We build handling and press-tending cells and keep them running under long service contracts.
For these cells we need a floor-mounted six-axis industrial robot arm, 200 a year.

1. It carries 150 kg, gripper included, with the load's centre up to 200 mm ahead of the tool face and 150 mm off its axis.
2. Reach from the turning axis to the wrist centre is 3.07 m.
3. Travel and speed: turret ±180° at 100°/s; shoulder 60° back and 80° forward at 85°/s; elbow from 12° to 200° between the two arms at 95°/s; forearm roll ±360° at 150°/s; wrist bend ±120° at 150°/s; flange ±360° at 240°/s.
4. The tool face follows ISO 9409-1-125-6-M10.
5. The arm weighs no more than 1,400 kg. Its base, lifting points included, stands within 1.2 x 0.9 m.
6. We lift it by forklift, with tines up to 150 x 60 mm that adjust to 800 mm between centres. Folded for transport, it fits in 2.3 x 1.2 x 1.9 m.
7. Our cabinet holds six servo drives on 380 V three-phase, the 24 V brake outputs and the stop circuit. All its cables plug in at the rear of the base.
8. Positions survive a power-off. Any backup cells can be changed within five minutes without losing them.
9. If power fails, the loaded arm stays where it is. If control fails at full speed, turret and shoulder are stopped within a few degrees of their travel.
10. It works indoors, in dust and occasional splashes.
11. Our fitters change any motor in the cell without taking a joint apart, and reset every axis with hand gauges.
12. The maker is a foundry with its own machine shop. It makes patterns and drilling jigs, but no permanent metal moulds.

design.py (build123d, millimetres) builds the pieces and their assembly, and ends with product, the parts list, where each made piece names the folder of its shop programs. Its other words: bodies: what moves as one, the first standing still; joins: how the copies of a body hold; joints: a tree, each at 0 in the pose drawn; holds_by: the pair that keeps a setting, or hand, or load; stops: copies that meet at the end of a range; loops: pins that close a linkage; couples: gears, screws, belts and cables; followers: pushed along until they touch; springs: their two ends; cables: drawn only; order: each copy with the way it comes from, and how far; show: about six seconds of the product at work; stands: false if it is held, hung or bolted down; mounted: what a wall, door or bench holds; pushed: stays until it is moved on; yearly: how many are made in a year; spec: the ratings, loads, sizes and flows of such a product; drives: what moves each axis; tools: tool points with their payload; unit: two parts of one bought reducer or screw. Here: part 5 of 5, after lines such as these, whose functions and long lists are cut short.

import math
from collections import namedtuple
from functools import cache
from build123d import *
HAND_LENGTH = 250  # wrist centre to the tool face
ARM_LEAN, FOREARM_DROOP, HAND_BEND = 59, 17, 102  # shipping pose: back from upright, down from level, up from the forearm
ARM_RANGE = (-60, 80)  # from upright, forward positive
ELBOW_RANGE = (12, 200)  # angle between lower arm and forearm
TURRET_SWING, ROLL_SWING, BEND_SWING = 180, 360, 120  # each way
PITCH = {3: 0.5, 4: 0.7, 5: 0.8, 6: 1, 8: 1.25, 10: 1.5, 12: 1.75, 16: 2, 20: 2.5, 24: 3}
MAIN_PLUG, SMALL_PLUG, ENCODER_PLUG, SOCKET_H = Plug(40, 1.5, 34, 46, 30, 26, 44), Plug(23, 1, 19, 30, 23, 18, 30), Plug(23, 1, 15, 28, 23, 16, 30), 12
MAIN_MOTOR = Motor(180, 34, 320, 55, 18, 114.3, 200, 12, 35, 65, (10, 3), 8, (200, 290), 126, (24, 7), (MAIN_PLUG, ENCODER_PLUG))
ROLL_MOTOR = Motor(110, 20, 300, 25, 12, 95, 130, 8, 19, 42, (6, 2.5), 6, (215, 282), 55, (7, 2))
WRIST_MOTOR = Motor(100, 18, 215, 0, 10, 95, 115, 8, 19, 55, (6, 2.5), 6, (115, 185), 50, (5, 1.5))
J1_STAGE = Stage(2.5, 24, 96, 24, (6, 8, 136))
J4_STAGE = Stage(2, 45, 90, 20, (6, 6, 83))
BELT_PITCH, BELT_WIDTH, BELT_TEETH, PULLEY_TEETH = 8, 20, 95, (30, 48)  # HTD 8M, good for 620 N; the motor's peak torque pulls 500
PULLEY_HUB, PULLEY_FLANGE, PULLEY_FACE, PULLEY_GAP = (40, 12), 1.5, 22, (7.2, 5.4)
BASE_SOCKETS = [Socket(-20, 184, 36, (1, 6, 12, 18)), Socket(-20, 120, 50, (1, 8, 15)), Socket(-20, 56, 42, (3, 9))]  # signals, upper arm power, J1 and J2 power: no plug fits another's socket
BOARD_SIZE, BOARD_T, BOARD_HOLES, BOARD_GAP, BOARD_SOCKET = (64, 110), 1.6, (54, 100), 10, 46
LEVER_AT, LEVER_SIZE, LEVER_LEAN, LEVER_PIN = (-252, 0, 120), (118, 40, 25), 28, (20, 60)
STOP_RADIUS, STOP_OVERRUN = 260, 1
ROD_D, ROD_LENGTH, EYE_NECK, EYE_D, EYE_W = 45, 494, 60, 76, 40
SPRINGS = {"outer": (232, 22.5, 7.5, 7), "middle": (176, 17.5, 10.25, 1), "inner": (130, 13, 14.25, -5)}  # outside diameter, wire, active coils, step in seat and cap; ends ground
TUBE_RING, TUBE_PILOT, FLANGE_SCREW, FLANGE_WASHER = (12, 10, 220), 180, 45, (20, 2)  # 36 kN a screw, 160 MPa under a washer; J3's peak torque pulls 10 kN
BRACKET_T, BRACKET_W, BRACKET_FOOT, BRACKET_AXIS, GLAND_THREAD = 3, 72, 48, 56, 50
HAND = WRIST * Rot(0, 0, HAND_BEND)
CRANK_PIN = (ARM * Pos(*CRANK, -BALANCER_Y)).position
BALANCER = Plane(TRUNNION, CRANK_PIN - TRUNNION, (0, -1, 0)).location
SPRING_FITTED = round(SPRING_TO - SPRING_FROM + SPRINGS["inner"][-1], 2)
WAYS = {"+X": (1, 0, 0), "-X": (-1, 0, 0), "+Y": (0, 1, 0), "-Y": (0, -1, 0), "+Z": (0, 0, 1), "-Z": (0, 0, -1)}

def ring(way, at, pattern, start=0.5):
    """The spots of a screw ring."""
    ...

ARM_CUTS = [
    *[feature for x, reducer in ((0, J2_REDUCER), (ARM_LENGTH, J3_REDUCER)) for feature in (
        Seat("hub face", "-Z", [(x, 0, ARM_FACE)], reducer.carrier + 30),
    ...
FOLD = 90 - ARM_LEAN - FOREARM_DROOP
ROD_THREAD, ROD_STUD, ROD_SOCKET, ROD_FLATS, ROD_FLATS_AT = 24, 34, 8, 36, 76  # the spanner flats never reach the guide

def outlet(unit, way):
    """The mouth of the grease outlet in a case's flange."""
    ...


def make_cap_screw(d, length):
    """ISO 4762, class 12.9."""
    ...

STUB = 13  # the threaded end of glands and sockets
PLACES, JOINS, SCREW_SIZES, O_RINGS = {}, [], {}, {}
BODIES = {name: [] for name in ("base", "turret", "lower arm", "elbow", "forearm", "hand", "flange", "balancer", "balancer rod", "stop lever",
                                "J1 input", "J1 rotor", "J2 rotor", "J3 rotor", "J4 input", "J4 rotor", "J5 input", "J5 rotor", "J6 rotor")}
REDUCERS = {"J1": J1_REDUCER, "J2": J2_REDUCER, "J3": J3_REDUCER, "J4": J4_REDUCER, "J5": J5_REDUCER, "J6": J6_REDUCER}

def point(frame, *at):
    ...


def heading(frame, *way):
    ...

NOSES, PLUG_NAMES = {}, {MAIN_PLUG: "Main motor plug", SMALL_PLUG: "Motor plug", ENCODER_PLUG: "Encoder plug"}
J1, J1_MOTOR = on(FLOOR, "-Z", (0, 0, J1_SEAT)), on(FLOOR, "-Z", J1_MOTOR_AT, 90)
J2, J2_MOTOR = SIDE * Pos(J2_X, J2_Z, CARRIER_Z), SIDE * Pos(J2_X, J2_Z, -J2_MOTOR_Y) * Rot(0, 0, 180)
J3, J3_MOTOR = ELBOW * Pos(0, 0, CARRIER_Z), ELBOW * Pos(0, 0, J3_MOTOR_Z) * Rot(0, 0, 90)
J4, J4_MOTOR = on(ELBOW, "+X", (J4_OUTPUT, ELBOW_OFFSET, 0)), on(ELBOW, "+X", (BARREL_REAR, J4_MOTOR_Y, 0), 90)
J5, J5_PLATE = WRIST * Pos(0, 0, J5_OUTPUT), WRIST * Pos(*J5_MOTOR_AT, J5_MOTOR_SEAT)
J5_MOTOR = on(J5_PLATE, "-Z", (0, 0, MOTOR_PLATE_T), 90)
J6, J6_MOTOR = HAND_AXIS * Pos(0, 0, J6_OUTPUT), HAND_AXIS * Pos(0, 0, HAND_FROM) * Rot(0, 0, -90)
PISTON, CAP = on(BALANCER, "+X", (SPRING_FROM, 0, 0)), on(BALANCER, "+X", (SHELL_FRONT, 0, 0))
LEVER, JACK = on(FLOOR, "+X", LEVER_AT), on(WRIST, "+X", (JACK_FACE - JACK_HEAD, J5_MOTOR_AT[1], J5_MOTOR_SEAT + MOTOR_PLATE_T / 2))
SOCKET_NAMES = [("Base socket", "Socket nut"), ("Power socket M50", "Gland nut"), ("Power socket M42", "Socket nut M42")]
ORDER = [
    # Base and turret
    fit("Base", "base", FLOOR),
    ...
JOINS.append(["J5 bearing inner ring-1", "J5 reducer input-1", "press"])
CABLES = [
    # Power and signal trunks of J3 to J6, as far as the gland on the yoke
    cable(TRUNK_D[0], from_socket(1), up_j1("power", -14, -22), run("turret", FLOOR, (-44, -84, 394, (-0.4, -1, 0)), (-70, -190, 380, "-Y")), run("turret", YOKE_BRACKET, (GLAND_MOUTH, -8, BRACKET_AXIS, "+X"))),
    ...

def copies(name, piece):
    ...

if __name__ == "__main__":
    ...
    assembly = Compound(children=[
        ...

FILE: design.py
        *copies("Screw M16x120", make_cap_screw(16, 120)),  # Screw M16x120
        *copies("Screw M20x55", make_cap_screw(20, 55)),  # Screw M20x55
    ])

# ---- The product
WHITE, BLACK = "#e9e8ec paint", "#1b1c1f paint"
IRON, CAST_ALUMINIUM, ALUMINIUM = "ductile iron", "aluminium A356", "aluminium 6061-T6"  # the iron is GJS-500-7, stress relieved, and the A356 is treated to T6
MILD, C45, ALLOY, CASE = "mild steel S235", "steel C45", "alloy steel 42CrMo4", "case-hardening steel 16MnCr5"
MADE = {
    (IRON, WHITE): ["Base", "Turret", "Balancer yoke", "Balancer shell", "Lower arm", "Elbow housing"],
    (CAST_ALUMINIUM, WHITE): ["Forearm tube", "Wrist body"],
    (ALUMINIUM, WHITE): ["Hand housing", "Hand cap", "Belt cover"],
    (ALUMINIUM, "aluminium"): ["Centring ring"],
    (MILD, WHITE): ["Battery lid", "Balancer cover", "Zero block"],
    (MILD, BLACK): ["Fork frame", "Fork foot"],
    (C45, BLACK): ["Swing plate"],
    (MILD, "zinc steel"): ["Conduit bracket", "Lead bracket"],
    (C45, WHITE): ["Balancer cap", "Forearm adapter", "J4 bearing housing", "J4 seal cap"],
    (C45, "blackened steel"): ["Motor plate", "Spring seat", "Rod guide", "Rod eye", "J1 end washer", "J4 end washer"],
    (C45, "chrome"): ["J1 sleeve", "J4 sleeve"],
    (ALLOY, "chrome"): ["Balancer rod"],
    (ALLOY, "blackened steel"): ["Stop lever"],
    (ALLOY, "nickel"): ["Tool flange"],
    (CASE, WHITE): ["Trunnion"],
    (CASE, "bright steel"): ["J1 centre gear", "J1 pinion", "J4 centre gear", "J4 pinion", "Crank pin"],
    ("spring steel", "blackened steel"): ["Outer spring", "Middle spring", "Inner spring"],
    ("stainless steel 304", "stainless steel"): ["Connector panel"],
    ("rubber NBR", "black rubber"): ["Base grommet", "Wrist grommet", "Panel gasket", "Lid gasket"],
    ("FR4", "green plastic"): ["Battery board"],
}
PIECES = {name: {"folder": name.lower().replace(" ", "_"), "material": material, "finish": finish} for (material, finish), names in MADE.items() for name in names}


def threads(spots, d, reach, pitch=None, male=False, along=(0, 0, 1)):
    return [{"male": male, "d": d, "pitch": pitch or PITCH[d], "from": list(spot), "to": list(Vector(spot) + Vector(along) * reach)} for spot in spots]


def bought(name, material, finish, grams, tapped_holes=()):
    return {"bought": name, "material": material, "finish": finish, "grams": grams, **({"threads": tapped_holes} if tapped_holes else {})}


PIECES["Balancer rod"]["threads"] = threads([(0, 0, ROD_LENGTH + 6)], ROD_THREAD, ROD_STUD - 6, male=True)
PIECES["Rod eye"]["threads"] = threads([(-EYE_NECK, 0, EYE_W / 2)], ROD_THREAD, 36, along=(1, 0, 0))
REDUCER_RATING = {"J1": 3140, "J2": 7000, "J3": 4900, "J4": 980, "J5": 1000, "J6": 500}  # N m
for axis, unit in REDUCERS.items():
    title = f"{'hollow ' if unit.bore else ''}cycloidal reducer {unit.flange} x {unit.length}, ratio {unit.ratio}, {REDUCER_RATING[axis]} N m, {'open component set with a pilot on each side' if unit.spigot else 'with main bearings and seal'}"
    stage, way = {"J1": J1_STAGE, "J4": J4_STAGE}.get(axis), {"J5": "-Y", "J6": "+X"}.get(axis)
    case_threads = threads(ring("+Z", (0, 0, -unit.flange_to), unit.case_ring), unit.case_ring[1], unit.flange_to - unit.flange_from) if unit.through else []
    PIECES[f"{axis} reducer case"] = bought(title, "steel", WHITE, 1000 * unit.kg[0], threads([outlet(unit, way)], 10, -12, 1, along=WAYS[way]) if way else case_threads)
    PIECES[f"{axis} reducer carrier"] = bought(title, "steel", "bright steel", 1000 * unit.kg[1], not unit.grip and threads(ring("+Z", (0, 0, 0), unit.carrier_ring), unit.carrier_ring[1], -2.2 * unit.carrier_ring[1]))
    PIECES[f"{axis} reducer input"] = bought(title, "steel", "bright steel", 1000 * unit.kg[2], stage and threads(ring("+Z", (0, 0, -unit.hub_to), stage.ring), stage.ring[1], 18))
SMALL_RATING = "2 kW, 6.4 N m at 3000 rpm, 19 N m peak, 5000 rpm"
for kind, motor, rating in (("Main", MAIN_MOTOR, "5.5 kW, 35 N m at 1500 rpm, 100 N m peak, 3000 rpm"), ("Roll", ROLL_MOTOR, SMALL_RATING), ("Wrist", WRIST_MOTOR, SMALL_RATING)):
    title = f"AC servo motor {motor.frame} frame, 380 V {rating} at most, with 24 V brake, thermal protector, absolute encoder, shaft seal and key"
    PIECES[f"{kind} motor stator"] = bought(title, "steel", BLACK, 1000 * motor.kg[0], [threads([(0, motor.deck, -back)], plug.thread, SOCKET_H, plug.pitch, True, (0, 1, 0))[0] for back, plug in zip(motor.sockets, motor.plugs)])
    PIECES[f"{kind} motor rotor"] = bought(title, "steel", "bright steel", 1000 * motor.kg[1], threads([(0, 0, motor.shaft_length)], motor.end_thread, -20))
for socket, (name, _), rating, grams in zip(BASE_SOCKETS, SOCKET_NAMES, ("60 V 5 A", "630 V 40 A", "630 V 40 A"), (140, 240, 180)):
    PIECES[name] = bought(f"circular panel socket M{socket.thread}, {sum(socket.rings)} contacts, keyed, with panel seal, {rating}", "aluminium", BLACK, grams, threads([(0, 0, 0)], socket.thread, -STUB, 1.5, True))
for (plug, name), (kind, rating, grams) in zip(PLUG_NAMES.items(), (("power", "8 contacts, 630 V 70 A", 320), ("power", "8 contacts, 630 V 30 A", 90), ("signal", "12 contacts, 60 V 7 A", 80))):
    PIECES[name] = bought(f"angled servo {kind} plug M{plug.thread}, keyed and coded for {kind}, {rating}", "zinc", "nickel", grams, threads([(0, 0, 0)], plug.thread, SOCKET_H + 0.6, plug.pitch))
ROLL_BEARING = "taper roller bearing ISO 355 T4DB140, 140 x 195 x 29, static 325 kN"
TRUNNION_BEARING = "spherical plain bearing ISO 12240-1 GE30 2RS, PTFE fabric lined, sealed, 30 x 47 x 22, dynamic 110 kN"
PIECES |= {name: {"bought": size, "finish": "zinc steel"} for name, size in SCREW_SIZES.items()}
PIECES |= {name: {"bought": size} for name, size in O_RINGS.items()}
PIECES |= {
    "Socket nut M42": bought("panel nut M42 x 1.5", "brass", "nickel", 40, threads([(0, 0, 0)], BASE_SOCKETS[2].thread, 6, 1.5)),
    "Socket nut": bought("panel nut M36 x 1.5", "brass", "nickel", 40, threads([(0, 0, 0)], BASE_SOCKETS[0].thread, 6, 1.5)),
    "Conduit gland": bought("conduit gland M50 x 1.5 for 44 mm conduit", "brass", "brass", 320, threads([(0, 0, 0)], GLAND_THREAD, -STUB, 1.5, True)),
    "Gland nut": bought("gland lock nut M50 x 1.5", "brass", "brass", 65, threads([(0, 0, 0)], GLAND_THREAD, 7, 1.5)),
    "Junction box": bought("die-cast terminal box 130 x 100 x 64 with glands and plug-in terminals, 630 V 41 A", "aluminium", WHITE, 1100),
    "Lip seal 155": bought("rotary shaft seal 155 x 180 x 15, type A, nbr", "rubber", "black rubber", 190),
    "Lip seal 100": bought("rotary shaft seal 100 x 120 x 12, type A, nbr", "rubber", "black rubber", 90),
    "Lip seal 60": bought("rotary shaft seal 60 x 80 x 8, type A, nbr", "rubber", "black rubber", 39),
    "Lip seal 30": bought("rotary shaft seal 30 x 47 x 7, type A, nbr", "rubber", "black rubber", 16),
    "Lip seal 20": bought("rotary shaft seal 20 x 35 x 6, type A, nbr", "rubber", "black rubber", 10),
    "Needle bearing cup": bought("drawn cup needle bearing HK4020 2RS, sealed and greased, 40 x 47 x 20", "case-hardened sheet steel", "bright steel", 28.05),
    "Needle bearing needles": bought("drawn cup needle bearing HK4020 2RS, sealed and greased, 40 x 47 x 20", "bearing steel 100Cr6 needles in a steel cage", "bright steel", 22.95),
    "Trunnion bearing outer ring": bought(TRUNNION_BEARING, "bearing steel", "bright steel", 75),
    "Trunnion bearing inner ring": bought(TRUNNION_BEARING, "bearing steel", "bright steel", 80),
    "Rod bush": bought("wrapped composite bush 45 x 50 x 30, PTFE lined", "steel", "bright steel", 85),  # its bore is the size after pressing in, 0.08 over the chromed rod
    "Rod wiper": bought("rod wiper 45 x 55 x 7, press-in, nbr", "rubber", "black rubber", 14),
    "J4 bearing outer ring": bought(ROLL_BEARING, "bearing steel", "bright steel", 600),
    "J4 bearing inner ring": bought(ROLL_BEARING, "bearing steel", "bright steel", 1800),
    "J4 bearing shim": bought("shim ring DIN 988 140 x 170 x 1", "steel", "bright steel", 57),
    "Breather": bought("gearbox breather M10x1 with oil-tight membrane", "brass", "nickel", 20, [{**threads([(0, 0, 2)], 10, -10, 1, True)[0], "taper": "1:16"}]),
    "J5 bearing outer ring": {"bought": "BEARING 6004"},  # the sealed kind, 2RS
    "J5 bearing inner ring": {"bought": "BEARING 6004"},
    "Pulley key": bought("parallel key DIN6885 A 6 x 6 x 20, steel C45", C45, "bright steel", 5),
    "Motor pulley": bought("timing pulley HTD 8M, 30 teeth, 20 mm belt, flanged, bore 19, keyway", "aluminium 6061", "aluminium", 290, threads([(0, 9.5, PULLEY_HUB[1] / 2)], 5, 10.5, along=(0, 1, 0))),
    "Input pulley": bought("timing pulley HTD 8M, 48 teeth, 20 mm belt, no flanges, bore 20, keyway", "aluminium 6061", "aluminium", 740, threads([(0, 10, PULLEY_HUB[1] / 2)], 5, 10, along=(0, 1, 0))),
    "Timing belt": {**bought(f"timing belt round-tooth {BELT_PITCH} mm, {BELT_WIDTH} wide, endless, {BELT_TEETH * BELT_PITCH} long, {BELT_TEETH} teeth", "rubber", "black rubber", 88), "flexible": True},
    "Jack bolt": {"bought": "ISO4017 M6x30"},
    "Jack nut": {"bought": "ISO4035 M6"},
    "Screw with washer": bought("socket cap screw M10 x 45 with captive washer, ISO 10644, class 10.9", "steel", WHITE, 39, threads([(0, 0, -10)], TUBE_RING[1], 10 - FLANGE_SCREW, male=True)),  # its head is painted with the forearm
    "Toothed washer": bought("serrated lock washer DIN 6798 A 6.4", "spring steel", "zinc steel", 0.4),
    "Main lead clamp": bought("twin cable clamp for 13 and 8 mm, two halves, one M6 screw", "PA6", "black plastic", 17),
    "Wrist lead clamp": bought("twin cable clamp for 10 and 7 mm, two halves, one M6 screw", "PA6", "black plastic", 18),
    "Sleeve liner": bought("press-in cable bushing for an 82 mm bore, rounded lip", "PA6", "black plastic", 28),
    "J4 sleeve liner": bought("press-in cable bushing for a 46 mm bore, rounded lip", "PA6", "black plastic", 10),
    "Small dowel": bought("locating pin 8 m6 x 20, hardened and ground", "steel", "bright steel", 8),
    "Small diamond pin": bought("diamond locating pin, shank 8 m6 x 10, relieved head 8 g6 x 10, hardened and ground", "steel", "bright steel", 7),
    "Lever pin": bought("locating pin 20 m6 x 60, hardened and ground", "steel", "bright steel", 147),
    "Set screw M5x10": {"bought": "ISO4026 M5x10"},
    "Set screw M6x6": {"bought": "ISO4026 M6x6"},
    "Dowel pin": bought("locating pin 12 m6 x 40, hardened and ground", "steel", "bright steel", 35),
    "Diamond pin": bought("diamond locating pin, shank 12 m6 x 20, relieved head 12 g6 x 20, hardened and ground", "steel", "bright steel", 31),
    "Clamp nut": {"bought": "ISO4032 M6"},
    "Earth nut": {"bought": "ISO4032 M6"},
    "Earth lug": bought("bare ring terminal 6 mm2, M6", "copper, tinned", "tin", 2.1),
    "Conduit inlet": bought("flanged conduit connector for 36 mm conduit, two holes 100 apart", "PA6", "black plastic", 60),
    "Taper plug": bought("taper screw plug DIN906 M10x1, steel, hexagon socket 5", MILD, "zinc steel", 3.9, [{**threads([(0, 0, 0)], 10, -8, 1, True)[0], "taper": "1:16"}]),
    "Buffer": bought("stop pad 100 x 75 x 80, polyurethane 92 Shore A on a steel plate, 3.5 kJ", "steel", "black rubber", 930),
    "Grease plug": bought("screw plug DIN908 M10x1, steel, hexagon socket 5", MILD, "zinc steel", 7, threads([(0, 0, 0)], 10, -8, 1, True)),
    "Sealing ring": bought("flat sealing ring DIN 7603 10 x 14 x 1, copper, for M10", "copper", "copper", 0.7),
    "Standoff": bought("hexagon standoff M3 x 10, male-female, 5.5 across flats, brass", "brass", "brass", 2, threads([(0, 0, 0)], 3, -5, male=True) + threads([(0, 0, BOARD_GAP)], 3, -7)),
}


def hinge(name, carrier, moves, frame, sense=1, span=None):
    return {"name": name, "type": "hinge", "on": carrier, "moves": moves, "at": point(frame), "axis": heading(frame, 0, 0, sense), **({"range": list(span)} if span else {})}


def drive(axis, motor, copy, rated, peak, speed):
    return {"joint": axis, "by": [f"{motor} motor stator-{copy}", f"{motor} motor rotor-{copy}"], "rated": rated, "peak": peak, "speed": speed, "brake": True}


def pose(turret, lean, droop, roll, bend, flange):
    """Joint values for the lower arm's lean forward, the forearm's droop and the hand's bend upward."""
    return {"J1": turret, "J2": lean + ARM_LEAN, "J3": lean + ARM_LEAN + FOREARM_DROOP - droop, "J4": roll, "J5": bend - HAND_BEND, "J6": flange}


product = {
    "name": "Six-axis industrial robot arm, 150 kg, 3.07 m reach",
    "yearly": 200,
    "pieces": PIECES,
    "bodies": BODIES,
    "joins": JOINS,
    # The controller keeps the folded wrist off base and floor. Stops stand a degree past both ends of J1 and J2 and the folded end of J3.
    "joints": [
        hinge("J1", "base", "turret", J1, -1, (-TURRET_SWING, TURRET_SWING)),
        hinge("J2", "turret", "lower arm", J2, -1, [angle + ARM_LEAN for angle in ARM_RANGE]),
        hinge("J3", "lower arm", "elbow", J3, 1, [angle - FOLD for angle in ELBOW_RANGE]),
        hinge("J4", "elbow", "forearm", J4, 1, (-ROLL_SWING, ROLL_SWING)),
        hinge("J5", "forearm", "hand", J5, 1, (-BEND_SWING - HAND_BEND, BEND_SWING - HAND_BEND)),
        hinge("J6", "hand", "flange", J6, 1, (-ROLL_SWING, ROLL_SWING)),
        hinge("balancer swing", "turret", "balancer", BALANCER, 1, (-3, 43)),  # swing and stroke follow J2, and their ranges take in its overrun up to the buffers
        {"name": "balancer stroke", "type": "slide", "on": "balancer", "moves": "balancer rod", "at": point(CAP), "axis": heading(CAP), "range": [-138, 84]},
        {**hinge("stop lever", "base", "stop lever", LEVER, 1, (0, 2 * LEVER_LEAN)), "holds_by": "load"},
        hinge("J1 input", "turret", "J1 input", J1, -1),
        hinge("J1 rotor", "turret", "J1 rotor", J1_MOTOR, -1),
        hinge("J2 rotor", "turret", "J2 rotor", J2_MOTOR, -1),
        hinge("J3 rotor", "elbow", "J3 rotor", J3_MOTOR),
        hinge("J4 input", "elbow", "J4 input", J4),
        hinge("J4 rotor", "elbow", "J4 rotor", J4_MOTOR),
        hinge("J5 input", "forearm", "J5 input", J5),
        hinge("J5 rotor", "forearm", "J5 rotor", J5_MOTOR, -1),
        hinge("J6 rotor", "hand", "J6 rotor", J6_MOTOR),
    ],
    "stops": [
        *[{"joint": "stop lever", "at": end, "between": ["Stop lever-1", "Base-1"]} for end in (0, 2 * LEVER_LEAN)],  # there it stops J1, at -181 and 181
        {"joint": "J2", "at": ARM_RANGE[0] + ARM_LEAN - STOP_OVERRUN, "between": ["Buffer-1", "Turret-1"]},
        {"joint": "J2", "at": ARM_RANGE[1] + ARM_LEAN + STOP_OVERRUN, "between": ["Buffer-2", "Turret-1"]},
        {"joint": "J3", "at": ELBOW_RANGE[0] - FOLD - STOP_OVERRUN, "between": ["Buffer-3", "Elbow housing-1"]},
    ],
    "loops": [{"between": ["balancer rod", "lower arm"], "at": list(CRANK_PIN), "axis": [0, 1, 0]}],
    "followers": [{"joint": "stop lever", "between": ["Stop lever-1", "Turret-1"], "pushed": True}],

    "couples": [
        *[{"follows": f"{axis} {part}", "drive": axis, "ratio": sense * REDUCERS[axis].ratio, "between": [f"{axis} reducer input-1", f"{axis} reducer carrier-1"], "unit": True}
          for axis, part, sense in (("J1", "input", -1), ("J2", "rotor", 1), ("J3", "rotor", -1), ("J4", "input", 1), ("J5", "input", 1), ("J6", "rotor", 1))],
        *[{"follows": f"{axis} rotor", "drive": f"{axis} input", "ratio": -stage.wheel / stage.pinion, "between": [f"{axis} pinion-1", f"{axis} centre gear-1"]} for axis, stage in (("J1", J1_STAGE), ("J4", J4_STAGE))],
        {"follows": "J5 rotor", "drive": "J5 input", "between": ["Motor pulley-1", "Input pulley-1"], "belt": "Timing belt-1"},
    ],
    "springs": [{"copy": f"{name.title()} spring-1", "from": ["balancer rod", point(PISTON, 0, 0, -step)], "to": ["balancer", point(PISTON, 0, 0, SPRING_FITTED - step)]} for name, (*_, step) in SPRINGS.items()],
    # Weight and payload ask up to 10.2 kN m at J2; the balancer leaves the drive 5.2 kN m at most in any pose, and 5.6 with the load 300 off the flange.
    "drives": [
        drive("J1", "Main", 1, 3140, 7840, 100),
        drive("J2", "Main", 2, 5600, 15500, 85),
        drive("J3", "Main", 3, 4900, 12200, 95),
        drive("J4", "Roll", 1, 930, 2400, 150),
        drive("J5", "Wrist", 1, 920, 2400, 150),
        drive("J6", "Wrist", 2, 500, 1250, 240),
    ],
    "tools": [{"on": "Tool flange-1", "at": point(HAND, HAND_LENGTH, 0, 0), "payload_kg": 150}],
    # Supply rails, all from the cabinet through the three base sockets:
    #   380 V three-phase from servo drivers 1 to 3, 13 A each (39 A peak), on 4 mm2 cores; from drivers 4 to 6, 6 A each (18 A peak), on 1.5 mm2 cores
    #   24 V from the cabinet's six brake outputs, 1.3 A for each main motor and 0.8 A for the others, on a pair in each power lead
    #   5 V, 0.15 A from each driver's encoder input, with pairs for data and the thermal protector, in each encoder lead
    #   4.3 V, 0.6 mA from three AA cells on the battery board, through its 100 mA fuse, resistor and diode into the signal socket, which keeps the turn counts while the cabinet is off
    # J1 and J2 have their own power and encoder leads from the base. J3 to J6 share the power and signal trunks as far as the junction box, and have their own leads from there.
    # Isolator and fuses are in the cabinet. The stop buttons on cabinet and pendant cut all six drivers and drop the brakes.
    # Base casting, panel and elbow each have an earth lead on a screw of its own, over a toothed washer on bare metal, and every power lead has an earth core to its motor.
    "cables": CABLES,
    "order": ORDER,
    "show": [
        {"move": pose(0, 0, 0, 0, 0, 0), "seconds": 1.2},
        {"move": pose(-50, 45, 35, 0, -55, 90), "seconds": 1.2},
        {"move": pose(-10, 10, -15, 90, 45, 180), "seconds": 1.2},
        {"move": pose(70, 35, 25, 180, 65, 0), "seconds": 1.3},
        {"move": pose(40, 0, 0, 90, 0, -90), "seconds": 1},
        {"move": pose(0, -ARM_LEAN, FOREARM_DROOP, 0, HAND_BEND, 0), "seconds": 1.2},
    ],
    "stands": False,
    "mounted": ["Base-1"],
    "spec": {"grams": 1270000, "volts": 380, "loads": [{"on": "Tool flange-1", "newtons": 1470, "way": [0, 0, -1]}], "mates": [["Tool flange-1", "PCD 125"]]},
}
